**Background**

Painters who work outdoors carry paints, a palette and a canvas on foot, and then need somewhere to stand and paint. We want a French box easel: a wooden paint box on folding legs that also holds the canvas. It goes to hobby and professional painters at a middle price. Cost matters, but so does pleasant handling. We expect to sell 2,000 a year.

**Goals**

- Hold panels of 3 to 5 mm, and stretched canvases up to 28 mm deep, 850 mm high and 30 N in weight.
- Hold the canvas at any lean from flat to upright.
- Keep the paints within reach while a canvas is up: at least 220 mm of the paint space's length must be clear from above. It carries 20 N of paints and brushes.
- Carry the paints at least 750 mm above the ground, for a standing painter.
- Stow a palette of at least 400 × 180 mm.
- Stand on rough ground. Each leg adjusts in length by at least 200 mm and holds 100 N pressed along it.
- Not tip with the canvas up and the paints in reach, either on its legs or, with the legs folded, on a table with the canvas upright.

**Constraints**

- Folded, no more than 700 × 400 × 210 mm over everything that sticks out.
- No more than 7 kg empty.
- Set up and folded by bare hand, without tools or loose parts to lose.
- Carried in one hand by a handle on an end of the case. Nothing may open or slide out on the way.
- Used outdoors in sun and damp. Whatever moves must still move after a wet day.
- Fasteners to common metric standards, so that owners can replace them.

**Design reasoning**

**What the loads come to**

I expect the easel to weigh about 6.3 kg, or 62 N. With 30 N of canvas and 20 N of paints, the ground carries 112 N. Legs must splay to stand firmly, so every leg is also bent. The other hard case is a tall canvas held nearly flat, where its weight acts far from the hinge.

**Canvas in front, paints in a drawer**

A lid hinged at the far end would leave the box open in front of the painter, but the canvas would stand some 500 mm away, behind the box. I hinge the lid at the painter's end and put the canvas on its outer face. The canvas then hides the box from above, so the paints go in a drawer that slides out below it.

The drawer comes out 326 mm, which exposes 316 mm of its inside. With the lid upright, the canvas shelf overhangs 64 mm of that at most and leaves 252 mm clear. Two 5 mm steel pins near the drawer's back run in grooves in the box sides. They stop the drawer and carry its tipping moment.

The box is 525 × 258 mm with walls 80 mm high. The lower 30 mm is a channel for the folded rear leg, and the drawer runs above it.

**Legs that fit the case**

With the paints at only 750 mm, a one-piece front leg needs about 790 mm below its pivot and cannot fold into 700 mm. So each leg is a 28 × 22 mm beech bar with a channel, in which a 16 × 13.5 mm lower leg slides. An M5 bolt and wing nut clamp the two. At full draw, 95 mm of a front slider remains in its channel.

Half the total weight on one front leg is 56 N. The leg stands 20 degrees off vertical, so 19.5 N acts across it, 410 mm beyond the channel's mouth. That is 8.0 N·m on a section modulus of about 475 mm³, or 17 MPa, which is low for beech, at some 100 MPa in bending. The upper leg's channelled root sees about 16 MPa.

**Stopping the front legs from swinging**

The leg is raked 17 degrees forward, so the 56 N turns it about its pivot with 56 × 0.93 × sin 17° = 15 N·m. A wing nut on an M6 stud at 2 N·m clamps with about 1,700 N; with friction of 0.25 at a 10 mm radius, that resists only 4 N·m. So each front leg stands in a sloping groove in the box side, 2.5 mm deep at the stud, and the groove's flanks carry the load.

The stud lies 7 degrees askew. The leg therefore stands splayed, yet lies flat on the box side when it is swung back. The price is 7.5 turns of the nut to lift the leg out of its groove.

**The rear leg needs a triangle**

A nut alone would fail here for the same reason. A fixed strut from the front of the box to the knee would be 700 mm between pivots, too long for the folded case. I use two beech links that lock 2 degrees past straight against a steel stop. Box, fork and brace then form a rigid triangle. Folded, leg and brace lie in the channel, held up by a turn button; only the leg's clamp sticks out below.

A steel plate stops the knee one way. The other way, its nut and fibre washers alone would let the leg fold and drop the easel if it is shoved along the ground. So a second turn button, on the middle leg 50 mm above the knee, reaches across both fork bars and locks the knee straight until it is turned by hand. A push of 50 N at the foot, 492 mm below the knee, pulls the button's screw with 50 × 492 / 50 = 492 N. I estimate that the beech holds it to about 1,800 N.

**Holding any lean**

Ratchet stays hold without a nut, but only in steps. I use a slotted outer bar and a sliding inner bar on each side, clamped by a wing nut. The slot's end stops the lid at 113 degrees from shut. The lid's lower front corners have a 10 mm radius. They swing within 15.1 mm of the hinge axis, and the box rim is 15.6 mm away; square corners would reach 17.5 mm and strike it.

**Gripping the canvas**

The lid is 525 mm long and the canvas 850 mm high, so the top clamp rides on a sliding mast. Shelf and guide rails move as one carriage. The mast is clamped to the lid's top rail, not to the carriage, so each can be set alone.

Shelf and clamp have stepped grooves for work up to 6, 20 and 31 mm deep. The mast has 2 mm of side play. Across mast and guides, about 66 mm of beech growing 2.3 % in the wet takes up 1.5 mm of it.

**Carried by the end**

The handle is on the rear wall, so the drawer hangs downward in transit. A plywood rib in the lid drops in front of the drawer's back and locks it. The rib also keeps the palette down on the dividers. Two over-centre latches hold the lid.

**Making 2,000 a year**

- **Beech bars and walls** are planed, sawn and CNC routed. This asks for grain along the length, rounded pocket corners, slots wider than a 5 mm cutter, and corner fingers cut straight through.
- **Panels, palette and rib** are routed from plywood; the panels and palette are 4 mm thick. The lid's warning is branded into its panel.
- **Fittings** are laser cut from mild steel in three gauges, bent where needed, and brass-plated.
- **The leg catches' springs** are bent from 1 mm stainless wire.
- **The rubber feet**, 6,000 a year, are moulded in EPDM.
- **Bought parts** include the bolts, nuts, screws, T-nuts, bushes, latches, ring pull and leather handle.

**Order of assembly**

1. Glue box, drawer, lid, carriage and mast separately; sand and oil them afterwards, so that glue faces stay bare.
2. Fit T-nuts, leg studs, catches, latches, handle and turn button to the box.
3. Join rear leg and brace, and hang them under the box. The fork bolt goes in through a notch in the channel wall, so this comes before the drawer.
4. Put on the front legs, then lower the drawer in from above.
5. Hinge the lid and fit the stays.
6. Add carriage, mast and palette.
7. Upset the last thread of the eleven bolts and studs that carry wing nuts.

**Check against the brief**

- **Canvas size:** met. At the deepest step it takes 944 mm in height and 31 mm in depth, for canvases of 850 and 28; panels fit the 6.5 mm step. At 1 N·m the shelf's two nuts hold about 500 N, and the canvas weighs 30 N. A 38 mm gallery canvas does not fit.
- **Any lean:** the range is met, to 113 degrees. Holding is to be tested. Just above flat, with the shelf at its lowest, canvas and lid put about 300 N into each stay: (30 N × 0.46 m + 21 N × 0.32 m) / (2 × 0.035 m). A nut at 1 N·m gives about 250 N on the wood face, plus the washer's friction, so it must be set firmly. A higher shelf adds to this, so a tall canvas held nearly flat belongs at the lowest setting. The stays will not take a hand leant on the lid there. So a lasting warning not to lean on it is branded into the lid's face, beside the guides.
- **Paints in reach:** met, 252 mm clear of the 220 needed, with the lid upright. All at the drawer's front, 20 N of paints load its pins with 20 × 316 / 166 = 38 N, or 0.7 MPa on the beech. For a flat lid, the drawer must be drawn out before the lid comes down, as the shut lid locks it.
- **Paint height:** met, 868 mm, over 750. The front legs then have only 23 mm of draw left, so on ground that falls away the box must be set lower.
- **Palette:** met, 460 × 204 mm, for at least 400 × 180.
- **Leg adjustment:** met, 385 mm at the front and 236 mm at the rear, where 200 is asked.
- **100 N along a leg:** to be tested; I estimate 250 N at 1 N·m.
- **Tipping on its legs:** met on level ground. The front feet stand about 200 mm ahead of the box, the open drawer's middle only 71 mm and the upright canvas's 43 mm. Fully shortened, the legs still reach about 100 mm ahead; a flat 850 mm canvas's middle lies over 200 mm inside the rear foot.
- **Tipping on a table:** to be tested with the lid upright, missed beyond that. I estimate the centre of gravity 43 mm behind the front edge with the lid upright. Leant forward past about 100 degrees with the drawer out, it tips. The lid must therefore be stopped upright, which also gives up the forward lean on the legs. Whether the stays' slots can do this by ending sooner, and how hard a swung lid strikes their ends, has to be worked out.
- **Folded size:** met, about 615 × 350 × 183 mm, within 700 × 400 × 210.
- **Mass:** 6.3 kg by estimate, to be weighed.
- **Bare hands:** met as to tools: wing nuts, latches, turn buttons and snap catches all work by hand. Whether fingers set the stay nuts firmly enough is part of their test.
- **No loose parts:** missed. The palette lies loose. The eleven wing nuts could be run off their bolts too, though normal use doesn't call for it, so the last thread of each bolt and stud is upset after assembly. For this the slide and stay bolts are 35 mm long and the shelf bolts 30 mm; 5 mm less would leave at most 1.1 mm beyond the nut. An owner who replaces a bolt files the upset thread off. Does a palette held in the hand count as loose? If so, it needs a tether, whose length and anchorage have to be worked out.
- **Secure when carried:** latches, drawer lock and button are in place; to be tested.
- **Damp:** to be tested. The price is a mast that feels loose until it is clamped, and 1.2 mm of side play in the drawer. How long the oil lasts in the sun, and the plating in the wet, is to be tested too.
- **Standard fasteners:** met for the bolts and nuts, M4 to M6 by DIN and ISO, and for the screws; the T-nuts, cross dowels and snap studs are trade parts.
- **Cost:** not costed; parts and labour at 2,000 a year have to be worked out for a middle price.

Two joints remain soft spots. If the feet slide, the front legs bear wood on wood in their grooves, at an estimated 9 MPa; leaning on the box on a slick floor can dent them. The load that does so has to be worked out before release, and the flanks faced with steel if a painter's lean reaches it. The knee's button locks only once it is turned across the fork. If that is forgotten and the easel is shoved along the ground, the leg can fold and drop it. So the button must be made to lock by itself, say by a spring, which the model lacks. How firmly the button holds is to be tested.

The model below has neither a stop for the upright lid nor a tether for the palette. It must not be released until the stop and the self-locking button are made, the load that dents the grooves is worked out and the buyer has said whether a tether is needed; if it is, the tether must be made first too.

design.py (build123d, millimetres) builds the pieces and their assembly, and ends with product, the parts list, where each made piece names the folder of its shop programs. Its other words: bodies: what moves as one, the first standing still; joins: how the copies of a body hold; joints: a tree, each at 0 in the pose drawn; stops: copies that meet at the end of a range; loops: pins that close a linkage; order: each copy with the way it comes from, and how far; show: about six seconds of the product at work; carries: the load of its use; yearly: how many are made in a year; spec: the ratings, loads, sizes and flows of such a product; turn: leaves its place by turning. Part 1 of 2:

FILE: design.py
"""French box easel, narrow pattern. The drawer end is the front (-y); hand is +1 on the right and -1 on the left."""
from collections import namedtuple
from math import acos, asin, cos, degrees, hypot, radians, sin

from build123d import *


# Stock, fits and fasteners
HANDS = (1, -1)
PLY, SHEET, HEAVY = 4, 1.9, 3.04  # the heavy gauge is for hinges, tabs and stops
FINGER = 10  # pitch of the corner joints
FRONT_GAPS, MIDDLE_GAP, SIDE_GAPS, REAR_GAPS, DRAWER_GAPS = (0, 2), (1,), (0, 2, 4, 6), (1, 3, 5, 7), (1, 3)  # rows cut away
PLAY, WIDE_PLAY, MAST_PLAY = 0.6, 0.8, 2  # in wooden slides; more for the drawer pins, and for the mast, which swells 1.5 outdoors
TIGHT = 0.1  # of grooved and barbed pins in wood; their ridges stand 0.2 over and are left off
EDGE_R, STRIP_R = 1.5, 3  # eased edges of bars; corners of fittings
POCKET_R = 5  # corners of routed pockets
BOLT_D, BOLT_PITCH, NECK, NECK_L = 5, 0.8, 5.48, 4.1  # M5 coach bolts, DIN 603: a square hole or a slot keeps the neck from turning
BOLT_HOLE, JOINT_HOLE, SLOT_W = 5.4, 5.2, 5.7
PIVOT_HOLE, PIVOT_PLAY, PIVOT_PILOT = 4.2, 0.2, 2.7
WASHER, THICK_WASHER, SHIM, WAVE, NUT_H = 1.2, 2, 0.8, 0.5, 4.7  # ISO 7093 M5, DIN 7349 M5, ISO 7089 M4, DIN 137 and ISO 4032 M5
BUSH_D, BUSH_L = 6, 4.2  # lid and stay tops turn on shoulder washers that their screws clamp tight; the flange is one shim thick
HOUSING = 4  # depth of housing joints

# Box
BOX_Z = 834
BOX_W, BOX_L, WALL_H, WALL = 258, 525, 80, 15
RAIL_H = 30
NOTCH_W, NOTCH_H = 28, 16  # takes the mast's wing nut when the lid is shut
INNER_T = 10  # walls of the rear leg's channel
INNER_L = BOX_L - 2 * (WALL - HOUSING)
STRAP_W, STRAP_L, STRAP_R, STRAP_SCREWS = 14, 94, 6, (33, 57, 80)
CORNER_Y, CORNER_Z, CORNER_L, CORNER_W, CORNER_PITCH, CORNER_SHIFT = 504, 55, 46, 22, 12, 4
CATCH_L, CATCH_W, CATCH_R, CATCH_PITCH, CATCH_HOLE = 58, 12, 2.5, 42, 5.6  # let in flush, so that the folded leg lies flat
WIRE_D, CLIP_R, CLIP_ENDS = 1, 2.5, (-11, 3)  # a hairpin spring under the catch plate holds the leg's stud with about 18 N
CLIP_ROOM, CLIP_X = (20, 7.6, 1.2), -4.3
HANDLE_Z, HANDLE_PITCH, HANDLE_T, HANDLE_WASHER = 42, 140, 4, 1
LATCH_X, LATCH_Z, LATCH_REACH, LATCH_PITCH, LATCH_PIN = 96, 66, 26, 24, 3
PAD_L, PAD_W, PAD_H = 40, 20, 10  # the box's feet keep the folded legs' wing nuts off a table
PADS = (((BOX_W - PAD_W) / 2, PAD_L / 2), (80, 480))  # the front feet lie flush in the corners, so that it stands on a table with the drawer out

# Drawer and palette
DRAWER_OUT = 326
DRAWER_W, DRAWER_L, DRAWER_H, DRAWER_T = BOX_W - 2 * (WALL + PLAY), BOX_L - WALL, 40, 10
DIVIDER_Y, DIVIDER_T, DIVIDER_H = 102, 8, 30  # the palette stows on the dividers, and covers the paints
DRAWER_NOTCH = RAIL_H + PLY + DRAWER_H - WALL_H + NOTCH_H  # in line with the notch of the rear wall
DIVIDER_L = DRAWER_W - 2 * (DRAWER_T - HOUSING)
SPINE_Y = DIVIDER_Y + DIVIDER_T / 2 - HOUSING
SPINE_L = DRAWER_L - DRAWER_T + HOUSING - SPINE_Y
PIN_Y, PIN_Z, PIN_D, PIN_L = 492, 65, 5, 16  # the drawer's guide pins
TRACK_W, TRACK_DEEP, ENTRY_Y = PIN_D + WIDE_PLAY, 6.5, 478
PULL_Z, PULL_EYE, RING_R = 22, 6, 7
PALETTE_L, PALETTE_W, PALETTE_R = 460, 204, 8
PALETTE_AT, PALETTE_TURN = (88, -154), -58
THUMB_X, THUMB_L, THUMB_W = 105, 56, 44
SCOOP_Y, SCOOP_R, SCOOP_DEEP = 20, 90, 14

# Lid and stays; the left stay is like the right one
LID_OPEN = 66
LID_W, FRAME_T, END_T, FRAME_H = BOX_W - 2 * SHIM, 14, 18, 30
FACE = FRAME_H + PLY
HINGE_Y, HINGE_Z, HEEL_R = END_T / 2, FRAME_H / 2, 10
PIVOT_Z = WALL_H + PLAY + HINGE_Z  # the shut lid bears at its far end only
DOWEL_X, DOWEL_D, DOWEL_L = 24, 8, 10  # cross dowels take the hinge screws, this far from the rail's ends
LIP_W, LIP_H = END_T - HEEL_R, WALL_H - RAIL_H - PLY - DRAWER_H  # closes the shut case above the drawer's front
# The drawer lock is a rib in the lid. Shut, its two toes hold the palette down, and the rear one stands before the drawer's back
LOCK_X, LOCK_T, LOCK_LIP, LOCK_WEB, LOCK_ARCH = -40, 9, 11.5, 12, (60, 440)
LOCK_GAP = 1.5
LOCK_END = DRAWER_L - DRAWER_T - LOCK_GAP
LID_SLOT, LID_SLOT_Z = (38, 455), 21
STAY_Y, STAY_Z, STAY_OFF = 110, 61, NUT_H + 2 * THICK_WASHER  # a jam nut locks the foot screw to the box side
TEE_SEAT_D, TEE_SINK, TEE_HOLE, TEE_DEEP = 18, 2, 6.5, 10.5  # the foot screw's T-nut lies clear of the drawer
STAY_W, STAY_T, STAY_SLOT, STAY_ENDS, STAY_CHANNEL = 24, 22, (52, 277), (-25, 350), 40
BAR_W, BAR_T, BAR_BOLT, BAR_ENDS = 14, 13, 263, (-16, 283)  # inner stay
TAB_Y, TAB_W, TAB_SCREWS = 476, 14, (-9, 5)
TAB_BORE = 4.5  # clears the tab's M4 screws in tab and lid side, ISO 273 medium
TAB_START, TAB_CRANK = -17, (11, 25)  # cranked to pass the box side
TAB_PIVOT, TAB_RISE = PIVOT_Z - STAY_Z, STAY_OFF - HEAVY

# Canvas holder; heights are measured from the lid's face
SHELF_Y, SHELF_L, SHELF_T, SHELF_BACK, SHELF_FRONT = 255, 294, 22, 4, 54
STEPS = ((25, 10), (39, 7), (50, 4))  # front and depth of the grooves for panels to 6 thick, and canvases to 20 and to 31 deep
BRACKET_L, BRACKET_H, BRACKET_W, BRACKET_SCREWS = 66, 26, 20, (10, 36)
LUG_PLAY = PLAY / 2  # lets the carriage slide; the wing nut springs the bracket's lug onto the lid
GUIDE_L, GUIDE_W, GUIDE_T, GUIDE_SCREW = 560, 28, 14, 6
MAST_Y, MAST_L, MAST_W, MAST_T, MAST_SLOT = 362, 558, 38, 18.5, (63, 500)  # it lies on the lid, so that its nut leaves the shelf free to slide
MAST_BOLT = BOX_L - END_T / 2
TONGUE_W, TONGUE_T = 6, 5
GUIDE_X = (MAST_W + MAST_PLAY + GUIDE_W) / 2
GUIDE_SPAN = 2 * GUIDE_X + GUIDE_W
PASSAGE_W, PASSAGE_H = MAST_W + MAST_PLAY, MAST_T + 1
TIE_W, TIE_T = 30, 10
CLAMP_L, CLAMP_BACK, CLAMP_SCREW_X, CLAMP_SCREW_Y = 160, GUIDE_T + 0.5, 10, 6  # top clamp; its back passes over the guides

# Legs
LEG_W, LEG_T, WEB = 28, 22, 8
SLIDER_W, SLIDER_T, SLIDER_HEAD = 16, 13.5, 40  # lower legs
SLIDER_Z = WEB + (SLIDER_T - LEG_T) / 2
CHANNEL_LEAD = SLIDER_HEAD + 7  # the channel starts this far above the slot
TIP_D, TIP_L, TAPER_L, TAPER_D = 11, 17, 26, 22
BARBS, BARB_W, BARB_DEEP = (6, 12), 2, 0.7  # rings cut in the tip, which the rubber foot grips
FOOT_H, FOOT_D, FOOT_TOP, FOOT_R, FOOT_BORE, FOOT_BORE_D = 23, 18, 15.5, 6, 16, 10.6
KEEPER_T, KEEPER_W, KEEPER_UP, KEEPER_END, NAIL_Z = 0.61, 16, 20, -3.5, -7
LEG_Y, LEG_Z, SPLAY, RAKE = 56, 21, 11.5, 17
LEG_ENDS, LEG_SLOT, LEG_REACH, HEAD_R = (-28, 525), (85, 470), 465, 4  # front legs, from the pivot
HEAD_BEVEL = (8, 1.6)  # the head's tip is bevelled, so that it leaves its seat sooner
AXLE_L, AXLE_PITCH, AXLE_HOLE, AXLE_WASHER, AXLE_NUT_H = 65, 1, 6.4, 1.6, 5.2  # the leg bolt is an M6 stud, renewed from outside
AXLE_IN, AXLE_OUT, AXLE_SEAT_D = 23.5, 13, 24  # from the leg's middle to the seats of T-nut and washer
AXLE_TEE_D, AXLE_FLANGE_D, AXLE_FLANGE = 7.5, 19, 1.5
SEAT_DEEP, SEAT_PLAY, LEG_PULL = 2.5, (0.1, 0.5), 7.5  # the standing leg's sloping groove in the box side; play before and behind the leg
SEAT_L, SEAT_W = -2 * LEG_ENDS[0] + 2, LEG_T + sum(SEAT_PLAY)
STUD_X, STUD_Z, STUD_D, STUD_IN, STUD_OUT = 415, -7, 3, 8, 4.3  # snaps into the catch when the leg is folded; a screw would split the leg's web
FORK_Y, FORK_Z = 488, 14
FORK_L, FORK_TAIL, LINK_W, LINK_T = 395, 18, 22, 10
FORK_GAP = LEG_W + 2 * WASHER
BLOCK_NOSE, BLOCK_H, BLOCK_R, BLOCK_SCREW = 14, 29, 3.5, 7  # the pivot block is housed right through the rear wall
BLOCK_L = BOX_L - FORK_Y + BLOCK_NOSE
ACCESS_W = 15  # a notch in the brace wall lets the fork bolt in and out
BUTTON_Y, BUTTON_W, BUTTON_NOSE = 250, 12, 18  # turns under the folded fork, which carries middle leg and brace on its rest
MOUNT_L, MOUNT_W, MOUNT_H = 40, 20, 20
SHIN_ENDS, SHIN_SLOT, SHIN_REACH = (-68, 352), (72, 308), 304  # middle leg, from the knee; reach is from clamp bolt to sole
KNEE_PLATE_X, KNEE_PLATE_W = -60, 32
KNEE_BUTTON_X, KNEE_BUTTON_W, KNEE_BUTTON_L, KNEE_BUTTON_R = -50, 24, 48, 10  # across the fork it locks the knee straight; in line it passes between the fork bars
REST_X, REST_W, REST_OVER = 85, 10, 8  # the folded middle leg and brace lie against it
UPPER_LINK, LOWER_LINK, LINK_TAIL = 368, 332, 46
KINK, PAST_CENTRE = 3, 2  # the brace is drawn short of straight; pushed down past centre, it locks on its stop, and it folds upward
STOP_X, STOP_L = 29, 30
RELIEF_L, RELIEF_W = 42, 8  # lets the brace pass its centre before the stop meets it
RELIEF_Y = LINK_W / 2 * cos(radians(PAST_CENTRE)) - (STOP_X + STOP_L / 2) * sin(radians(PAST_CENTRE))
RIVET_SEAT_D, RIVET_GRIP, RIVET_WASHER = 12, 15, 1  # sunk heads let the links fold side by side
SPOT_D, HEAD_SINK = 14.5, 3.5  # sinks a coach bolt's head
RIVET_SINK = (2 * LINK_T + WASHER - RIVET_GRIP) / 2 + RIVET_WASHER
BRACE_Y = FORK_Y - FORK_L - UPPER_LINK + LOWER_LINK  # so that fork and links fold in line
FORK_X, LOWER_X, UPPER_X, INNER_X = (FORK_GAP / 2 + LINK_T / 2 + k * (LINK_T + WASHER) for k in range(4))
FLOOR_W = BOX_W / 2 - INNER_X + INNER_T / 2


def corner(a, b, opposite):
    """The angle between sides a and b of a triangle."""
    return degrees(acos((a * a + b * b - opposite * opposite) / (2 * a * b)))


def third_side(a, b, angle):
    return hypot(a - b * cos(radians(angle)), b * sin(radians(angle)))


def point(frame, x=0, y=0, z=0):
    return (frame * Pos(x, y, z)).position


def way(frame, x, y, z):
    return point(frame, x, y, z) - frame.position


def facing(at, x_dir, z_dir):
    return Plane(at, x_dir, z_dir).location


def swing(y, z, angle, x=0):
    """A bar that points from its pivot, at an angle above the rearward direction."""
    return Pos(x, y, z) * Rot(angle, 0, 0) * Rot(0, 0, 90)


def stand(leg, reach):
    """How far down the leg its clamp bolt sits when the foot is on the floor."""
    down = -way(leg, 1, 0, 0).Z
    heel = FOOT_R + (FOOT_D / 2 - FOOT_R) * sin(acos(down))
    return (point(leg, z=SLIDER_Z).Z - heel) / down + FOOT_R - reach


def axle(seat, hand):
    """The leg's bolt lies 7 degrees askew, so that the leg stands splayed, and yet lies flat on the box side when it is folded"""
    skew = (way(seat, 0, 0, 1) - Vector(hand, 0, 0)).cross(way(seat, 1, 0, 0) - Vector(0, 1, 0))
    return Plane(point(seat, z=LEG_W / 2), z_dir=skew * hand).location


# Where the pieces stand
BOX = Pos(0, 0, BOX_Z)
SIDE = {h: BOX * swing(0, 0, 0, h * (BOX_W - WALL) / 2) for h in HANDS}
REAR = BOX * Pos(0, BOX_L - WALL / 2)
INNER = {h: BOX * swing(WALL - HOUSING, 0, 0, h * INNER_X) for h in HANDS}
BLOCK = BOX * swing(FORK_Y - BLOCK_NOSE, 0, 0)
STRAP = {h: BOX * facing((h * BOX_W / 2, HINGE_Y, PIVOT_Z), (0, 0, -1), (h, 0, 0)) for h in HANDS}
CORNER = {h: BOX * facing((h * BOX_W / 2, CORNER_Y, CORNER_Z), (0, 1, 0), (h, 0, 0)) for h in HANDS}
HANDLE = BOX * facing((0, BOX_L, HANDLE_Z), (1, 0, 0), (0, 1, 0))
LATCH = {h: BOX * facing((h * LATCH_X, BOX_L, LATCH_Z), (1, 0, 0), (0, 1, 0)) for h in HANDS}
LOOP = {h: LATCH[h] * Pos(0, 0, LATCH_PIN) for h in HANDS}
MOUNT = BOX * swing(BUTTON_Y, FORK_Z - (LINK_W + WIDE_PLAY) / 2, 0, (INNER_T + MOUNT_W) / 2 - INNER_X)
BUTTON = MOUNT * Rot(180, 0, 0)

DRAWER = BOX * Pos(0, -DRAWER_OUT, RAIL_H + PLY)
DRAWER_SIDE = {h: DRAWER * swing(0, 0, 0, h * (DRAWER_W - DRAWER_T) / 2) for h in HANDS}
PULL = DRAWER * facing((0, 0, PULL_Z), (1, 0, 0), (0, -1, 0))
RING = PULL * Pos(0, 0, PULL_EYE)
PALETTE = BOX * Pos(*PALETTE_AT, RAIL_H + PLY + DRAWER_H) * Rot(0, 0, PALETTE_TURN)

HINGE = BOX * Pos(0, HINGE_Y, PIVOT_Z)
LID = HINGE * Rot(LID_OPEN, 0, 0) * Pos(0, -HINGE_Y, -HINGE_Z)
LID_SIDE = {h: LID * swing(0, 0, 0, h * (LID_W - FRAME_T) / 2) for h in HANDS}
TOP_RAIL = LID * Pos(0, MAST_BOLT)
LOCK = LID * facing((LOCK_X, 0, 0), (0, 1, 0), (1, 0, 0))
DOWEL = {h: LID * facing((h * (LID_W / 2 - DOWEL_X), HINGE_Y, HINGE_Z), (1, 0, 0), (0, 1, 0)) for h in HANDS}
STRIKE = {h: LID * facing((h * LATCH_X, BOX_L, LATCH_Z + LATCH_REACH - WALL_H), (1, 0, 0), (0, 1, 0)) for h in HANDS}
TAB = {h: LID * facing((h * LID_W / 2, TAB_Y, HINGE_Z), (0, 0, -1), (h, 0, 0)) for h in HANDS}
STAY_SPAN = point(LID, 0, TAB_Y, HINGE_Z - TAB_PIVOT) - point(BOX, 0, STAY_Y, STAY_Z)
BAR = {h: BOX * facing((h * (BOX_W / 2 + STAY_OFF), STAY_Y, STAY_Z), STAY_SPAN, (h, 0, 0)) for h in HANDS}
STAY = {h: BAR[h] * Pos(STAY_SPAN.length, 0, STAY_T) * Rot(0, 180, 0) for h in HANDS}

SHELF = LID * Pos(0, SHELF_Y, FACE)
BRACKET = {h: SHELF * facing((h * ((LID_W + SHEET) / 2 + LUG_PLAY - BRACKET_L), 0, SHELF_BACK), (h, 0, 0), (0, 0, -1)) for h in HANDS}
GUIDE = {h: SHELF * swing(-SHELF_T / 2, 0, 0, h * GUIDE_X) for h in HANDS}
TIE = SHELF * Pos(0, GUIDE_L - (SHELF_T + TIE_W) / 2) * Rot(0, 180, 0)
MAST = LID * swing(MAST_Y, FACE, 0)
CLAMP = LID * Pos(0, MAST_Y + MAST_L - SHELF_T / 2, FACE) * Rot(0, 0, 180)

SEAT = {h: BOX * Pos(h * (BOX_W / 2 - SEAT_DEEP), LEG_Y, LEG_Z) * Rot(0, -h * SPLAY, 0) * swing(0, 0, -90 - RAKE) * Rot(h * 90, 0, 0) for h in HANDS}
LEG = {h: SEAT[h] * Pos(0, 0, LEG_W / 2) * Rot(-h * 90, 0, 0) for h in HANDS}
AXLE = {h: axle(SEAT[h], h) for h in HANDS}
SKEW = way(AXLE[1], 0, 0, 1)
FOLD = SKEW.cross(way(LEG[1], 1, 0, 0)).get_angle(SKEW.cross(Vector(0, 1, 0)))
FOLDED = point(AXLE[1], z=((BOX_W + LEG_W) / 2 - AXLE[1].position.X) / SKEW.X)
CATCH = {h: facing((h * (BOX_W / 2 - SHEET), FOLDED.Y + STUD_X, FOLDED.Z + STUD_Z), (0, 1, 0), (h, 0, 0)) for h in HANDS}
BRACE_SPAN = third_side(UPPER_LINK, LOWER_LINK, 180 - KINK)
FORK_ANGLE = corner(FORK_Y - BRACE_Y, FORK_L, BRACE_SPAN)
FORK = BOX * swing(FORK_Y, FORK_Z, FORK_ANGLE - 180)
SHIN = FORK * Pos(FORK_L)
BRACE_ANGLE = corner(BRACE_SPAN, UPPER_LINK, LOWER_LINK) - corner(FORK_Y - BRACE_Y, BRACE_SPAN, FORK_L)
UPPER = BOX * swing(BRACE_Y, FORK_Z, BRACE_ANGLE, UPPER_X) * Rot(90, 0, 0)
LOWER = UPPER * Pos(UPPER_LINK, 0, LOWER_X - UPPER_X) * Rot(0, 0, 180 - KINK) * Pos(-LOWER_LINK)
FORK_BAR = {h: FORK * Rot(90, 0, 0) * Pos(0, 0, h * FORK_X) for h in HANDS}
REST = FORK * facing((REST_X, 0, LINK_W / 2), (0, -1, 0), (0, 0, 1))
KNEE_PLATE = SHIN * Pos(KNEE_PLATE_X, 0, LEG_T / 2)
KNEE_BUTTON = SHIN * Pos(KNEE_BUTTON_X, 0, -LEG_T / 2) * Rot(180, 0, 0)
STOP = LOWER * facing((LOWER_LINK + STOP_X, -LINK_W / 2, 0), (1, 0, 0), (0, -1, 0))
LEG_SET, SHIN_SET = stand(LEG[1], LEG_REACH), stand(SHIN, SHIN_REACH)
SLIDERS = [leg * Pos(at, 0, SLIDER_Z) for leg, at in ((LEG[1], LEG_SET), (LEG[-1], LEG_SET), (SHIN, SHIN_SET))]
FEET = [slider * Pos(reach) * Rot(0, -90, 0) for slider, reach in zip(SLIDERS, (LEG_REACH, LEG_REACH, SHIN_REACH))]
KEEPERS = [leg * facing((ends[1] - KEEPER_UP, -LEG_W / 2 - KEEPER_T, NAIL_Z), (0, 0, 1), (0, 1, 0))
           for leg, ends in ((LEG[1], LEG_ENDS), (LEG[-1], LEG_ENDS), (SHIN, SHIN_ENDS))]

# Holes: mouth, direction, diameter, depth and countersink
Bore = namedtuple("Bore", "at way d depth sink", defaults=[0])
UP, DOWN = (0, 0, 1), (0, 0, -1)


def screw_holes(spots, thick=SHEET, d=3.4, sink=6):
    return [Bore((x, y, thick), DOWN, d, thick, sink) for x, y in spots]


def pilots(piece, fitting, holes, d=2.1, depth=11):
    """The pilot holes that a piece needs under a fitting's screws."""
    place = piece.inverse() * fitting
    return [Bore(point(place, *(Vector(h.at) + Vector(h.way) * h.depth)), way(place, *h.way), d, depth) for h in holes]


def screws(fitting, holes):
    return [fitting * Plane(h.at, z_dir=-Vector(h.way)).location for h in holes]


STRAP_HOLES = screw_holes([(x, 0) for x in STRAP_SCREWS], HEAVY)
CORNER_HOLES = screw_holes((k * CORNER_PITCH, 0) for k in (-1, 0, 1))
CATCH_HOLES = screw_holes((h * CATCH_PITCH / 2, 0) for h in HANDS)
TAB_HOLES = screw_holes([(x, 0) for x in TAB_SCREWS], HEAVY, TAB_BORE, 9)
BRACKET_HOLES = screw_holes((x, 0) for x in BRACKET_SCREWS)
KNEE_HOLES = screw_holes([(KNEE_PLATE_W / 4, h * LEG_W / 4) for h in HANDS], HEAVY)
REST_HOLES = screw_holes([(h * FORK_X, 0) for h in HANDS], HEAVY)
STOP_HOLES = screw_holes([(h * STOP_L / 4, 0) for h in HANDS], HEAVY)
TIE_HOLES = screw_holes([(h * GUIDE_X, 0) for h in HANDS], TIE_T)
LATCH_HOLES = screw_holes((h * LATCH_PITCH / 2, 0) for h in HANDS)
STRAP_EYE = Bore((0, 0, HEAVY), DOWN, BUSH_D + PIVOT_PLAY, HEAVY)
BUTTON_EYE = Bore((0, 0, HEAVY), DOWN, PIVOT_HOLE, HEAVY)

CATCH_EYE = Bore((0, 0, SHEET), DOWN, CATCH_HOLE, SHEET)
TAB_EYE = Bore((TAB_PIVOT, 0, TAB_RISE + HEAVY), DOWN, BUSH_D + PIVOT_PLAY, HEAVY)
BRACKET_EYE = Bore((BRACKET_L - SHEET / 2, 0, SHELF_BACK + FACE - LID_SLOT_Z), (1, 0, 0), BOLT_HOLE, SHEET)
KEEPER_EYES = [Bore((0, 0, 0), UP, 1.8, KEEPER_T), Bore((0, 0, LEG_W + 2 * KEEPER_T), DOWN, 1.8, KEEPER_T)]
KNEE_EYE = Bore((0, LEG_W / 2, 0), (0, -1, 0), BOLT_HOLE, LEG_W)
HANDLE_HOLES = [Bore((h * HANDLE_PITCH / 2, 0, HANDLE_T), DOWN, PIVOT_HOLE, HANDLE_T) for h in HANDS]
BLOCK_HOLES = [Bore((BLOCK_L - WALL / 2, h * BLOCK_SCREW, 0), UP, 4.5, BLOCK_H, 8) for h in HANDS]
GUIDE_HOLE = Bore((GUIDE_SCREW, 0, 0), UP, 3.4, GUIDE_T, 6)
MAST_HOLES = [Bore((MAST_L - CLAMP_SCREW_Y, h * CLAMP_SCREW_X, 0), UP, 3.4, MAST_T, 6) for h in HANDS]

def on_axle(piece, hand, start, end, d):
    """A hole along the leg's bolt; start and end count outward from the leg's middle."""
    place = piece.inverse() * AXLE[hand]
    return Bore(point(place, z=start), way(place, *(UP if end > start else DOWN)), d, abs(end - start))


def tee_seat(hand):
    return on_axle(SIDE[hand], hand, -AXLE_IN - 5, -AXLE_IN, AXLE_FLANGE_D + 1)


def washer_seat(hand):
    return on_axle(LEG[hand], hand, AXLE_OUT + 5, AXLE_OUT, AXLE_SEAT_D)


def side_holes(hand):
    side = SIDE[hand]
    return (pilots(side, STRAP[hand], STRAP_HOLES, depth=WALL) + pilots(side, CORNER[hand], CORNER_HOLES) + pilots(side, CATCH[hand], CATCH_HOLES, depth=10.5)
            + pilots(side, CATCH[hand], [CATCH_EYE], CATCH_HOLE, STUD_OUT)
            + [Bore((STAY_Y, -hand * WALL / 2, STAY_Z), (0, hand, 0), JOINT_HOLE, WALL), on_axle(side, hand, -AXLE_IN, -AXLE_OUT, AXLE_TEE_D - TIGHT)])


def guide_holes(hand):
    return [GUIDE_HOLE] + pilots(GUIDE[hand], TIE, [TIE_HOLES[hand > 0]], depth=10.5)


def leg_holes(hand):
    return pilots(LEG[1], KEEPERS[0], KEEPER_EYES, 1.5, 10) + [
        on_axle(LEG[hand], hand, AXLE_OUT, AXLE_OUT - LEG_W, AXLE_HOLE), Bore((STUD_X, hand * LEG_W / 2, STUD_Z), (0, -hand, 0), STUD_D - TIGHT, STUD_IN + 0.5)]


def pin_hole(hand):
    return Bore((PIN_Y, -hand * DRAWER_T / 2, PIN_Z - RAIL_H - PLY), (0, hand, 0), PIN_D - TIGHT, DRAWER_T)


REAR_HOLES = pilots(REAR, BLOCK, BLOCK_HOLES, 2.8, 22) + pilots(REAR, HANDLE, HANDLE_HOLES, PIVOT_PILOT, 12)
REAR_HOLES += [b for h in HANDS for b in pilots(REAR, LATCH[h], LATCH_HOLES)]
ACCESS_X = FORK_Y - WALL + HOUSING
MOUNT_HOLES = pilots(MOUNT, BUTTON, [BUTTON_EYE], PIVOT_PILOT, 14)
BRACE_HOLE = Bore((BRACE_Y - WALL + HOUSING, INNER_T / 2, FORK_Z), (0, -1, 0), BOLT_HOLE, INNER_T)
PIVOT_BLOCK_HOLES = [Bore((BLOCK_NOSE, FORK_GAP / 2, FORK_Z), (0, -1, 0), BOLT_HOLE, FORK_GAP)] + BLOCK_HOLES
PULL_HOLE = Bore((0, -DRAWER_T / 2, PULL_Z), (0, 1, 0), 2.8, DRAWER_T)
LID_SIDE_HOLES = pilots(LID_SIDE[1], TAB[1], TAB_HOLES, TAB_BORE, FRAME_T)
HINGE_HOLES = [Bore((h * (LID_W / 2 - DOWEL_X), END_T / 2, HINGE_Z), (0, -1, 0), DOWEL_D + 0.1, (END_T + DOWEL_L) / 2) for h in HANDS]
HINGE_HOLES += [Bore((h * LID_W / 2, 0, HINGE_Z), (-h, 0, 0), PIVOT_HOLE, 32) for h in HANDS]
TOP_RAIL_HOLES = [Bore((0, 0, FRAME_H), DOWN, BOLT_HOLE, FRAME_H)] + [b for h in HANDS for b in pilots(TOP_RAIL, STRIKE[h], LATCH_HOLES)]
PANEL_HOLE = Bore((0, MAST_BOLT, PLY), DOWN, 6, PLY)
BAR_HOLES = [Bore((x, 0, BAR_T), DOWN, d, BAR_T) for x, d in ((0, JOINT_HOLE), (BAR_BOLT, BOLT_HOLE))]
STAY_HOLE = Bore((0, 0, STAY_T), DOWN, PIVOT_PILOT, 18.5)
SHELF_HOLES = [b for h in HANDS for b in pilots(SHELF, BRACKET[h], BRACKET_HOLES) + pilots(SHELF, GUIDE[h], [GUIDE_HOLE], depth=12)]
CLAMP_HOLES = pilots(CLAMP, MAST, MAST_HOLES, depth=13)
SHIN_HOLES = [KNEE_EYE] + pilots(SHIN, KEEPERS[2], KEEPER_EYES, 1.5, 10) + pilots(SHIN, KNEE_PLATE, KNEE_HOLES, depth=18) + pilots(SHIN, KNEE_BUTTON, [BUTTON_EYE], PIVOT_PILOT, 14)
SLIDER_HOLE = Bore((0, 0, SLIDER_T / 2), DOWN, BOLT_HOLE, SLIDER_T)
FORK_HOLES = [Bore((x, 0, LINK_T / 2), DOWN, BOLT_HOLE, LINK_T) for x in (0, FORK_L)] + pilots(FORK_BAR[1], REST, REST_HOLES[:1], depth=18)
UPPER_HOLES = [Bore((x, 0, LINK_T / 2), DOWN, JOINT_HOLE, LINK_T) for x in (0, UPPER_LINK)]
LOWER_HOLES = [Bore((x, 0, LINK_T / 2), DOWN, d, LINK_T) for x, d in ((0, BOLT_HOLE), (LOWER_LINK, JOINT_HOLE))] + pilots(LOWER, STOP, STOP_HOLES, depth=18)

# Moulded sections, across and up; bent strips, along their middle
TONGUE_Z = (GUIDE_T - TONGUE_T) / 2
HALF_MAST = [(MAST_W / 2, 0), (MAST_W / 2, TONGUE_Z), (MAST_W / 2 + TONGUE_W, TONGUE_Z),
             (MAST_W / 2 + TONGUE_W, TONGUE_Z + TONGUE_T), (MAST_W / 2, TONGUE_Z + TONGUE_T), (MAST_W / 2, MAST_T)]
MAST_SECTION = HALF_MAST + [(-y, z) for y, z in reversed(HALF_MAST)]
TAB_PATH = [(TAB_START, HEAVY / 2), (TAB_CRANK[0], HEAVY / 2), (TAB_CRANK[1], TAB_RISE + HEAVY / 2), (TAB_PIVOT + TAB_W / 2, TAB_RISE + HEAVY / 2)]
BRACKET_PATH = [(0, SHEET / 2), (BRACKET_L, SHEET / 2), (BRACKET_L, BRACKET_H)]
KEEPER_BACK = (LEG_T + KEEPER_T) / 2 - NAIL_Z
KEEPER_PATH = [(KEEPER_END, KEEPER_T / 2), (KEEPER_BACK, KEEPER_T / 2), (KEEPER_BACK, LEG_W + 1.5 * KEEPER_T), (KEEPER_END, LEG_W + 1.5 * KEEPER_T)]


def grooved_section(back):
    """Shelf and top clamp: stepped grooves that start at the mast's face, and a lip in front of them."""
    top = SHELF_T / 2
    starts = [MAST_T] + [front for front, deep in STEPS]
    floors = [(top - deep, z) for start, (front, deep) in zip(starts, STEPS) for z in (start, front)]
    return [(-top, back), (top, back), (top, MAST_T), *floors, (top, starts[-1]), (top, SHELF_FRONT), (-top, SHELF_FRONT)]


def guide_section(hand):
    edge, root, low = hand * GUIDE_W / 2, hand * (GUIDE_W / 2 - TONGUE_W), TONGUE_Z - WIDE_PLAY / 2
    high = low + TONGUE_T + WIDE_PLAY
    return [(-edge, 0), (edge, 0), (edge, low), (root, low), (root, high), (edge, high), (edge, GUIDE_T), (-edge, GUIDE_T)]


def head_bevel(hand):
    """Its two ends, on the leg's inner face and on its tip."""
    return (LEG_ENDS[0] + HEAD_BEVEL[0], hand * LEG_W / 2), (LEG_ENDS[0], hand * (LEG_W / 2 - HEAD_BEVEL[1]))


# Features, cut from the part that is being built
ON_END, ON_EDGE = (Align.MIN, Align.CENTER, Align.MIN), (Align.CENTER, Align.CENTER, Align.MIN)
HANGING = (Align.CENTER, Align.CENTER, Align.MAX)


def drill(holes):
    for hole in holes:
        with Locations(Plane(hole.at, z_dir=hole.way)):
            Cylinder(hole.d / 2, hole.depth, align=ON_EDGE, mode=Mode.SUBTRACT)
            if hole.sink:
                Cone(hole.sink / 2, hole.d / 2, (hole.sink - hole.d) / 2, align=ON_EDGE, mode=Mode.SUBTRACT)


def square(hole):
    """Squares a hole for the neck of a coach bolt."""
    with Locations(Plane(hole.at, (1, 0, 0), hole.way)):
        Box(hole.d, hole.d, hole.depth, align=ON_EDGE, mode=Mode.SUBTRACT)


def finger_gaps(ends, depth, rows):
    with Locations([(x, 0, row * FINGER) for x in ends for row in rows]):
        Box(2 * depth, END_T, FINGER, align=ON_EDGE, mode=Mode.SUBTRACT)


def housings(places, face, width, height):
    with Locations([(x, face, 0) for x in places]):
        Box(width, 2 * HOUSING, height, align=ON_EDGE, mode=Mode.SUBTRACT)


def bar(ends, width, thick, z=0, radius=EDGE_R):
    """A length of planed stock with eased edges."""
    with BuildPart() as part:
        with BuildSketch(Plane.YZ.offset(ends[0])), Locations((0, z)):
            RectangleRounded(width, thick, radius)
        extrude(amount=ends[1] - ends[0])
    return part.part


def moulding(section, ends):
    with BuildPart() as part:
        with BuildSketch(Plane.YZ.offset(ends[0])):
            Polygon(*section, align=None)
        extrude(amount=ends[1] - ends[0], dir=(1, 0, 0))
    return part.part


def plate(length, width, thick, radius, holes, centre=(0, 0)):
    with BuildPart() as part:
        with BuildSketch(), Locations(centre):
            RectangleRounded(length, width, radius)
        extrude(amount=thick)
        drill(holes)
    return part.part


def bent_strip(path, width, thick, holes):
    with BuildPart() as part:
        with BuildSketch(Plane.XZ):
            with BuildLine():
                FilletPolyline(*path, radius=1.5 * thick)
            trace(line_width=thick)
        extrude(amount=width / 2, both=True)
        tips = [(x, h * width / 2, z) for x, z in (path[0], path[-1]) for h in HANDS]
        fillet([part.edges().sort_by_distance(tip)[0] for tip in tips], STRIP_R)
        drill(holes)
    return part.part


# Box
def seat_outline(hand):
    with BuildSketch() as outline, Locations((0, hand * (SEAT_PLAY[1] - SEAT_PLAY[0]) / 2)):
        RectangleRounded(SEAT_L, SEAT_W, POCKET_R)
    return outline.sketch


def catch_pockets():
    """Outline and depth of the pockets for the catch plate and its spring."""
    with BuildSketch() as bed:
        RectangleRounded(CATCH_L + 0.2, CATCH_W + 0.2, CATCH_R)
    with BuildSketch() as room, Locations((CLIP_X, 0)):
        RectangleRounded(*CLIP_ROOM[:2], CATCH_R)
    return (bed.sketch, SHEET), (room.sketch, SHEET + CLIP_ROOM[2])


def make_side(hand):
    seat, catch = (SIDE[hand].inverse() * at for at in (SEAT[hand], CATCH[hand]))
    with BuildPart() as part:
        Box(BOX_L, WALL, WALL_H, align=ON_END)
        finger_gaps([0], WALL, FRONT_GAPS)
        finger_gaps([BOX_L], WALL, SIDE_GAPS)
        with BuildSketch(Plane.XZ.offset(-hand * WALL / 2)):  # track of the drawer's pin, open to the top at the rear
            SlotCenterPoint((PIN_Y - DRAWER_OUT / 2, PIN_Z), (PIN_Y, PIN_Z), TRACK_W)
            SlotCenterPoint((ENTRY_Y, WALL_H), (ENTRY_Y, PIN_Z), TRACK_W)
        extrude(amount=TRACK_DEEP, both=True, mode=Mode.SUBTRACT)
        with BuildSketch(Plane(seat)):
            add(seat_outline(hand))
        extrude(amount=WALL, mode=Mode.SUBTRACT)
        for outline, depth in catch_pockets():
            with BuildSketch(Plane(catch).offset(SHEET)):
                add(outline)
            extrude(amount=-depth, mode=Mode.SUBTRACT)
        drill([tee_seat(hand)] + side_holes(hand))
        drill([Bore((STAY_Y, hand * WALL / 2, STAY_Z), (0, -hand, 0), d, depth) for d, depth in ((TEE_SEAT_D, TEE_SINK), (TEE_HOLE, TEE_DEEP))])
    return part.part


def make_rear_wall():
    with BuildPart() as part:
        Box(BOX_W, WALL, WALL_H, align=ON_EDGE)
        finger_gaps((-BOX_W / 2, BOX_W / 2), WALL, REAR_GAPS)
        with BuildSketch(Plane.XZ.offset(WALL / 2)), Locations((-INNER_X, 0), (INNER_X, 0)):
            SlotCenterToCenter(2 * RAIL_H, INNER_T, rotation=90)
        extrude(amount=-HOUSING, mode=Mode.SUBTRACT)
        with BuildSketch(Plane.XZ):
            RectangleRounded(FORK_GAP, 2 * BLOCK_H, BLOCK_R)
        extrude(amount=WALL, both=True, mode=Mode.SUBTRACT)
        with Locations((0, 0, WALL_H)):
            Box(NOTCH_W, WALL, NOTCH_H, align=HANGING, mode=Mode.SUBTRACT)
        drill(REAR_HOLES)
    return part.part


def make_front_rail():
    with BuildPart() as part:
        Box(BOX_W, WALL, RAIL_H, align=ON_EDGE)
        finger_gaps((-BOX_W / 2, BOX_W / 2), WALL, MIDDLE_GAP)
        housings((-INNER_X, INNER_X), WALL / 2, INNER_T, RAIL_H)
    return part.part


def make_inner_wall(braced=False):
    with BuildPart() as part:
        Box(INNER_L, INNER_T, RAIL_H, align=ON_END)
        if braced:
            square(BRACE_HOLE)
            with BuildSketch(Plane.XZ):
                SlotCenterPoint((ACCESS_X, RAIL_H), (ACCESS_X, FORK_Z), ACCESS_W)
            extrude(amount=INNER_T, both=True, mode=Mode.SUBTRACT)
    return part.part


def panel(width, length, holes=()):
    with BuildPart() as part:
        Box(width, length, PLY, align=(Align.CENTER, Align.MIN, Align.MIN))
        drill(holes)
    return part.part


def make_floor():
    return panel(FLOOR_W, BOX_L)


def make_pivot_block():
    with BuildPart() as part:
        add(bar((0, BLOCK_L), FORK_GAP, BLOCK_H, BLOCK_H / 2, BLOCK_R))
        drill(PIVOT_BLOCK_HOLES)
    return part.part


def block(length, width, height, holes=()):
    with BuildPart() as part:
        Box(length, width, height, align=ON_EDGE)
        drill(holes)
    return part.part


def make_box_foot():
    return block(PAD_L, PAD_W, PAD_H)


def make_button_mount():
    return block(MOUNT_L, MOUNT_W, MOUNT_H, MOUNT_HOLES)


# Drawer
def make_drawer_side(hand):
    with BuildPart() as part:
        Box(DRAWER_L, DRAWER_T, DRAWER_H, align=ON_END)
        finger_gaps((0, DRAWER_L), DRAWER_T, FRONT_GAPS)
        housings([DIVIDER_Y], hand * DRAWER_T / 2, DIVIDER_T, DRAWER_H)
        drill([pin_hole(hand)])
    return part.part


def make_drawer_end(front):
    with BuildPart() as part:
        Box(DRAWER_W, DRAWER_T, DRAWER_H, align=ON_EDGE)
        finger_gaps((-DRAWER_W / 2, DRAWER_W / 2), DRAWER_T, DRAWER_GAPS)
        if front:
            drill([PULL_HOLE])
        else:
            housings([0], -DRAWER_T / 2, DIVIDER_T, DRAWER_H)
            with Locations((0, 0, DRAWER_H)):
                Box(NOTCH_W, DRAWER_T, DRAWER_NOTCH, align=HANGING, mode=Mode.SUBTRACT)
    return part.part


def make_drawer_bottom():
    return panel(DRAWER_W, DRAWER_L)

def make_cross_divider():
    with BuildPart() as part:
        Box(DIVIDER_L, DIVIDER_T, DIVIDER_H, align=ON_EDGE)
        housings([0], DIVIDER_T / 2, DIVIDER_T, DIVIDER_H)
    return part.part


def make_long_divider():
    with BuildPart() as part:
        Box(SPINE_L, DIVIDER_T, DIVIDER_H, align=ON_END)
    return part.part


def make_palette():
    with BuildPart() as part:
        with BuildSketch() as outline:
            Rectangle(PALETTE_L, PALETTE_W)
            with Locations((PALETTE_L / 2 + SCOOP_R - SCOOP_DEEP, SCOOP_Y)):
                Circle(SCOOP_R, mode=Mode.SUBTRACT)
            fillet(outline.vertices(), PALETTE_R)
            with Locations((THUMB_X, 0)):
                SlotOverall(THUMB_L, THUMB_W, mode=Mode.SUBTRACT)
        extrude(amount=PLY)
    return part.part

# Lid and stays
def make_lid_side():
    with BuildPart() as part:
        Box(BOX_L, FRAME_T, FRAME_H, align=ON_END)
        fillet(part.edges().filter_by(Axis.Y).group_by(Axis.X)[0].sort_by(Axis.Z)[0], HEEL_R)  # the heel rolls over the box
        finger_gaps((0, BOX_L), END_T, MIDDLE_GAP)
        with BuildSketch(Plane.XZ), Locations((sum(LID_SLOT) / 2, LID_SLOT_Z)):
            SlotCenterToCenter(LID_SLOT[1] - LID_SLOT[0], SLOT_W)
        extrude(amount=FRAME_T, both=True, mode=Mode.SUBTRACT)
        drill(LID_SIDE_HOLES)
    return part.part


def make_lid_end(top):
    with BuildPart() as part:
        Box(LID_W, END_T, FRAME_H, align=ON_EDGE)
        if not top:
            fillet(part.edges().filter_by(Axis.X).group_by(Axis.Y)[0].sort_by(Axis.Z)[0], HEEL_R)
        finger_gaps((-LID_W / 2, LID_W / 2), FRAME_T, FRONT_GAPS)
        drill(TOP_RAIL_HOLES if top else HINGE_HOLES)
    return part.part


def make_lid_lip():
    return block(DRAWER_W, LIP_W, LIP_H)


def make_drawer_lock():
    with BuildPart() as part:
        with BuildSketch():
            with Locations((END_T, -LOCK_LIP)):
                Rectangle(LOCK_END - END_T, FRAME_H + LOCK_LIP, align=Align.MIN)
            with Locations((LOCK_ARCH[0], FRAME_H - LOCK_WEB)):
                RectangleRounded(LOCK_ARCH[1] - LOCK_ARCH[0], 2 * FRAME_H, 3 * POCKET_R, align=(Align.MIN, Align.MAX), mode=Mode.SUBTRACT)
        extrude(amount=LOCK_T)
    return part.part


def make_lid_panel():
    return panel(LID_W, BOX_L, [PANEL_HOLE])


def channel_outline(start, end, slider):
    length = end - start + 2 * POCKET_R
    with BuildSketch() as outline, Locations((start + length / 2, 0)):
        RectangleRounded(length, slider + PLAY, POCKET_R)
    return outline.sketch


def channelled(stock, top, outline, depth, slot):
    """A bar with a channel that runs out at its far end, and a bolt slot in the channel's floor."""
    with BuildPart() as part:
        add(stock)
        with BuildSketch(Plane.XY.offset(top)):
            add(outline)
        extrude(amount=-depth, mode=Mode.SUBTRACT)
        with BuildSketch(), Locations((sum(slot) / 2, 0)):
            SlotCenterToCenter(slot[1] - slot[0], SLOT_W)
        extrude(amount=top, both=True, mode=Mode.SUBTRACT)
    return part.part


def make_outer_stay():
    with BuildPart() as part:
        add(channelled(bar(STAY_ENDS, STAY_W, STAY_T, STAY_T / 2), STAY_T, channel_outline(STAY_CHANNEL, STAY_ENDS[1], BAR_W), BAR_T, STAY_SLOT))
        drill([STAY_HOLE])
    return part.part


def make_inner_stay():
    with BuildPart() as part:
        add(bar(BAR_ENDS, BAR_W, BAR_T, BAR_T / 2))
        drill(BAR_HOLES)
        square(BAR_HOLES[1])
    return part.part


# Canvas holder
def make_shelf():
    with BuildPart() as part:
        add(moulding(grooved_section(SHELF_BACK), (-SHELF_L / 2, SHELF_L / 2)))
        Box(GUIDE_SPAN, SHELF_T, GUIDE_T, align=ON_EDGE, mode=Mode.SUBTRACT)
        Box(PASSAGE_W, SHELF_T, PASSAGE_H, align=ON_EDGE, mode=Mode.SUBTRACT)
        drill(SHELF_HOLES)
    return part.part


def make_guide(hand):
    with BuildPart() as part:
        add(moulding(guide_section(hand), (0, GUIDE_L)))
        drill(guide_holes(hand))
    return part.part


def make_tie():
    with BuildPart() as part:
        Box(GUIDE_SPAN, TIE_W, TIE_T, align=ON_EDGE)
        drill(TIE_HOLES)
    return part.part


def make_mast():
    with BuildPart() as part:
        add(moulding(MAST_SECTION, (0, MAST_L)))
        for width, depth in ((SPOT_D, HEAD_SINK), (SLOT_W, MAST_T)):  # the recess keeps the bolt's head clear of the canvas
            with BuildSketch(Plane.XY.offset(MAST_T)), Locations((sum(MAST_SLOT) / 2, 0)):
                SlotCenterToCenter(MAST_SLOT[1] - MAST_SLOT[0], width)
            extrude(amount=-depth, mode=Mode.SUBTRACT)
        drill(MAST_HOLES)
    return part.part


def make_top_clamp():
    with BuildPart() as part:
        add(moulding(grooved_section(CLAMP_BACK), (-CLAMP_L / 2, CLAMP_L / 2)))
        Box(MAST_W, SHELF_T, MAST_T, align=ON_EDGE, mode=Mode.SUBTRACT)
        drill(CLAMP_HOLES)
    return part.part


# Legs
def leg_channel(ends, slot):
    return channelled(bar(ends, LEG_W, LEG_T), LEG_T / 2, channel_outline(slot[0] - CHANNEL_LEAD, ends[1], SLIDER_W), LEG_T - WEB, slot)


def make_upper_leg(hand):
    with BuildPart() as part:
        add(leg_channel(LEG_ENDS, LEG_SLOT))
        with BuildSketch(Plane.XZ), Locations((LEG_ENDS[0], 0)):
            RectangleRounded(2 * LEG_ENDS[1], LEG_T, HEAD_R, align=(Align.MIN, Align.CENTER))
        extrude(amount=LEG_W, both=True, mode=Mode.INTERSECT)
        with BuildSketch():
            Polygon(*head_bevel(hand), (LEG_ENDS[0], hand * LEG_W / 2), align=None)
        extrude(amount=LEG_T, both=True, mode=Mode.SUBTRACT)
        drill([washer_seat(hand)] + leg_holes(hand))
    return part.part


def make_middle_leg():
    with BuildPart() as part:
        add(leg_channel(SHIN_ENDS, SHIN_SLOT))
        drill(SHIN_HOLES)
    return part.part


def make_lower_leg(reach):
    end = reach - FOOT_H + FOOT_BORE
    with BuildPart() as part:
        add(bar((-SLIDER_HEAD, end), SLIDER_W, SLIDER_T))
        with BuildSketch():
            Polygon((end, TIP_D / 2), (end, TAPER_D / 2), (end - TIP_L - TAPER_L, TAPER_D / 2), (end - TIP_L, TIP_D / 2), align=None)
            with Locations([(end - x, TIP_D / 2) for x in BARBS]):
                Rectangle(BARB_W, 2 * BARB_DEEP, align=(Align.MIN, Align.CENTER))
        revolve(axis=Axis.X, mode=Mode.SUBTRACT)
        square(SLIDER_HOLE)
    return part.part


def link(end, round_end=True):
    """A flat bar, rounded about its pivot at the origin."""
    with BuildPart() as part:
        add(bar((-LINK_W / 2, end), LINK_W, LINK_T))
        with BuildSketch(), Locations((-LINK_W / 2, 0)):
            SlotOverall(end + LINK_W / 2 + (0 if round_end else LINK_W), LINK_W, align=(Align.MIN, Align.CENTER))
        extrude(amount=LINK_T, both=True, mode=Mode.INTERSECT)
    return part.part


def make_fork_bar():
    with BuildPart() as part:
        add(link(FORK_L + FORK_TAIL, round_end=False))
        drill(FORK_HOLES)
        square(FORK_HOLES[0])
    return part.part


def make_upper_link():
    with BuildPart() as part:
        add(link(UPPER_LINK + LINK_W / 2))
        with BuildSketch(), Locations((UPPER_LINK - STOP_X, RELIEF_Y + RELIEF_W / 2)):
            SlotOverall(RELIEF_L, RELIEF_W)
        extrude(amount=LINK_T, both=True, mode=Mode.SUBTRACT)
        drill(UPPER_HOLES + [Bore((UPPER_LINK, 0, LINK_T / 2), DOWN, RIVET_SEAT_D, RIVET_SINK)])
    return part.part


def make_lower_link():
    with BuildPart() as part:
        add(link(LOWER_LINK + LINK_TAIL, round_end=False))
        with BuildSketch(), Locations((LOWER_LINK + LINK_TAIL - LINK_W / 2, 0)):  # this corner passes under the drawer as the brace folds
            Rectangle(LINK_W, LINK_W, align=(Align.MIN, Align.MIN))
            Circle(LINK_W / 2, mode=Mode.SUBTRACT)
        extrude(amount=LINK_T, both=True, mode=Mode.SUBTRACT)
        drill(LOWER_HOLES + [Bore((0, 0, LINK_T / 2), DOWN, SPOT_D, HEAD_SINK), Bore((LOWER_LINK, 0, -LINK_T / 2), UP, RIVET_SEAT_D, RIVET_SINK)])
        square(LOWER_HOLES[0])
    return part.part


def make_foot():
    with BuildPart() as part:
        with BuildSketch(Plane.XZ):
            with BuildLine():
                RadiusArc((FOOT_D / 2 - FOOT_R, 0), (FOOT_D / 2, FOOT_R), -FOOT_R)
                Polyline((FOOT_D / 2, FOOT_R), (FOOT_TOP / 2, FOOT_H), (0, FOOT_H), (0, 0), (FOOT_D / 2 - FOOT_R, 0))
            make_face()
        revolve()
        drill([Bore((0, 0, FOOT_H), DOWN, FOOT_BORE_D, FOOT_BORE)])
    return part.part


# Fittings of sheet metal
def make_strap():
    return plate(STRAP_L, STRAP_W, HEAVY, STRAP_R, STRAP_HOLES + [STRAP_EYE], ((STRAP_L - STRAP_W) / 2, 0))


def make_corner_plate():
    return plate(CORNER_L, CORNER_W, SHEET, STRIP_R, CORNER_HOLES, (CORNER_SHIFT, 0))


def make_catch_plate():
    return plate(CATCH_L, CATCH_W, SHEET, CATCH_R, CATCH_HOLES + [CATCH_EYE])


def make_knee_plate():
    return plate(KNEE_PLATE_W, FORK_GAP + 2 * LINK_T, HEAVY, STRIP_R, KNEE_HOLES)


def make_knee_button():
    return plate(KNEE_BUTTON_W, KNEE_BUTTON_L, HEAVY, KNEE_BUTTON_R, [BUTTON_EYE])


def make_fork_rest():
    return plate(FORK_GAP + 2 * LINK_T + REST_OVER, REST_W, HEAVY, 2, REST_HOLES, (REST_OVER / 2, 0))


def make_brace_stop():
    return plate(STOP_L, 2 * LINK_T + WASHER, HEAVY, 2, STOP_HOLES, (0, (LINK_T + WASHER) / 2))


def make_turn_button():
    with BuildPart() as part:
        with BuildSketch():
            SlotCenterPoint((BUTTON_NOSE / 2, 0), (BUTTON_NOSE, 0), BUTTON_W)
        extrude(amount=HEAVY)
        drill([BUTTON_EYE])
    return part.part


def make_catch_spring():
    bend, tip = CLIP_ENDS
    with BuildPart() as part:
        with BuildLine() as wire:
            Line((tip, CLIP_R), (bend, CLIP_R))
            ThreePointArc((bend, CLIP_R), (bend - CLIP_R, 0), (bend, -CLIP_R))
            Line((bend, -CLIP_R), (tip, -CLIP_R))
        with BuildSketch(Plane.YZ.offset(tip)), Locations((CLIP_R, 0)):
            Circle(WIRE_D / 2)
        sweep(path=wire.line)
    return part.part


def make_tab():
    return bent_strip(TAB_PATH, TAB_W, HEAVY, TAB_HOLES + [TAB_EYE])


def make_bracket():
    return bent_strip(BRACKET_PATH, BRACKET_W, SHEET, BRACKET_HOLES + [BRACKET_EYE])


def make_keeper():
    return bent_strip(KEEPER_PATH, KEEPER_W, KEEPER_T, KEEPER_EYES)


# Bought parts
def turned(*profile):
    with BuildPart() as part:
        with BuildSketch(Plane.XZ):
            Polygon(*profile, align=None)
        revolve()
    return part.part


def make_washer(bore, outside, thick):
    return turned((bore / 2, 0), (outside / 2, 0), (outside / 2, thick), (bore / 2, thick))


def make_wood_screw(d, length):
    with BuildPart() as part:
        add(turned((0, 0), (d, 0), (d / 2, -d / 2), (d / 2, 1.2 * d - length), (0, -length)))
        for turn in (0, 90):
            Box(d, d / 5, d / 2, rotation=(0, 0, turn), mode=Mode.SUBTRACT)
    return part.part


def make_pan_screw(length, d=3.9, head=3.7, tip=3):
    with BuildPart() as part:
        add(turned((0, 3.2), (2.5, 3.2), (head, 1.8), (head, 0), (d / 2, 0), (d / 2, tip - length), ((d - tip) / 2, -length), (0, -length)))
        with Locations((0, 0, 3.2)):
            for turn in (0, 90):
                Box(d, d / 5, d / 2, rotation=(0, 0, turn), mode=Mode.SUBTRACT)
    return part.part


def socket_screw(d, length, top, head):
    with BuildPart() as part:
        add(turned((0, top), *head, (d / 2, -length), (0, -length)))
        with BuildSketch(Plane.XY.offset(top)):
            RegularPolygon(0.3 * d, 6, major_radius=False)
        extrude(amount=-2, mode=Mode.SUBTRACT)
    return part.part


def make_tab_screw():
    return socket_screw(4, 25, 0, [(4.48, 0), (2, -2.48)])


def make_foot_screw():
    return socket_screw(5, 35, 2.75, [(1.9, 2.75), (4.3, 1.1), (4.75, 0.4), (4.75, 0), (2.5, 0)])


def domed(d, height):
    with BuildPart() as part:
        with BuildSketch(Plane.XZ):
            with BuildLine():
                TangentArc((0, height), (d / 2, 0), tangent=(1, 0))
                Polyline((d / 2, 0), (0, 0), (0, height))
            make_face()
        revolve()
    return part.part


def make_coach_bolt(length):
    with BuildPart() as part:
        add(domed(13.55, 3.3))
        Box(NECK, NECK, NECK_L, align=HANGING)
        Cylinder(BOLT_D / 2, length, align=HANGING)
    return part.part


def make_rivet():
    with BuildPart() as part:
        Cylinder(2.5, RIVET_GRIP, align=HANGING)
        with Locations(Pos(), Pos(0, 0, -RIVET_GRIP) * Rot(180, 0, 0)):
            add(domed(8.75, 3))
    return part.part


def make_wing_nut(d):
    k = d / 5
    with BuildPart() as part:
        with BuildSketch(Plane.XZ):
            Polygon(*[(k * x, k * z) for x, z in ((3, 2.3), (4.6, 2.3), (9.6, 6), (12.5, 11.5), (8.5, 13), (3, 6.5))], align=None)
            mirror(about=Plane.YZ)
        extrude(amount=k, both=True)
        Cone(d, 0.8 * d, 1.3 * d, align=ON_EDGE)
        Hole(d / 2)
    return part.part


def make_nut(d, flats, height, collar=0):
    with BuildPart() as part:
        with BuildSketch():
            RegularPolygon(flats / 2, 6, major_radius=False)
        extrude(amount=height)
        Cylinder(flats / 2 - 0.3, height + collar, align=ON_EDGE)
        Hole(d / 2)
    return part.part


def make_pin(d, length):
    return turned((0, 0), (d / 2, 0), (d / 2, length), (0, length))


def make_tee_nut(d, barrel, flange, thick):
    return turned((d / 2, -thick), (flange / 2, -thick), (flange / 2, 0), (barrel / 2, 0), (barrel / 2, 8), (d / 2, 8))  # its four prongs are left off
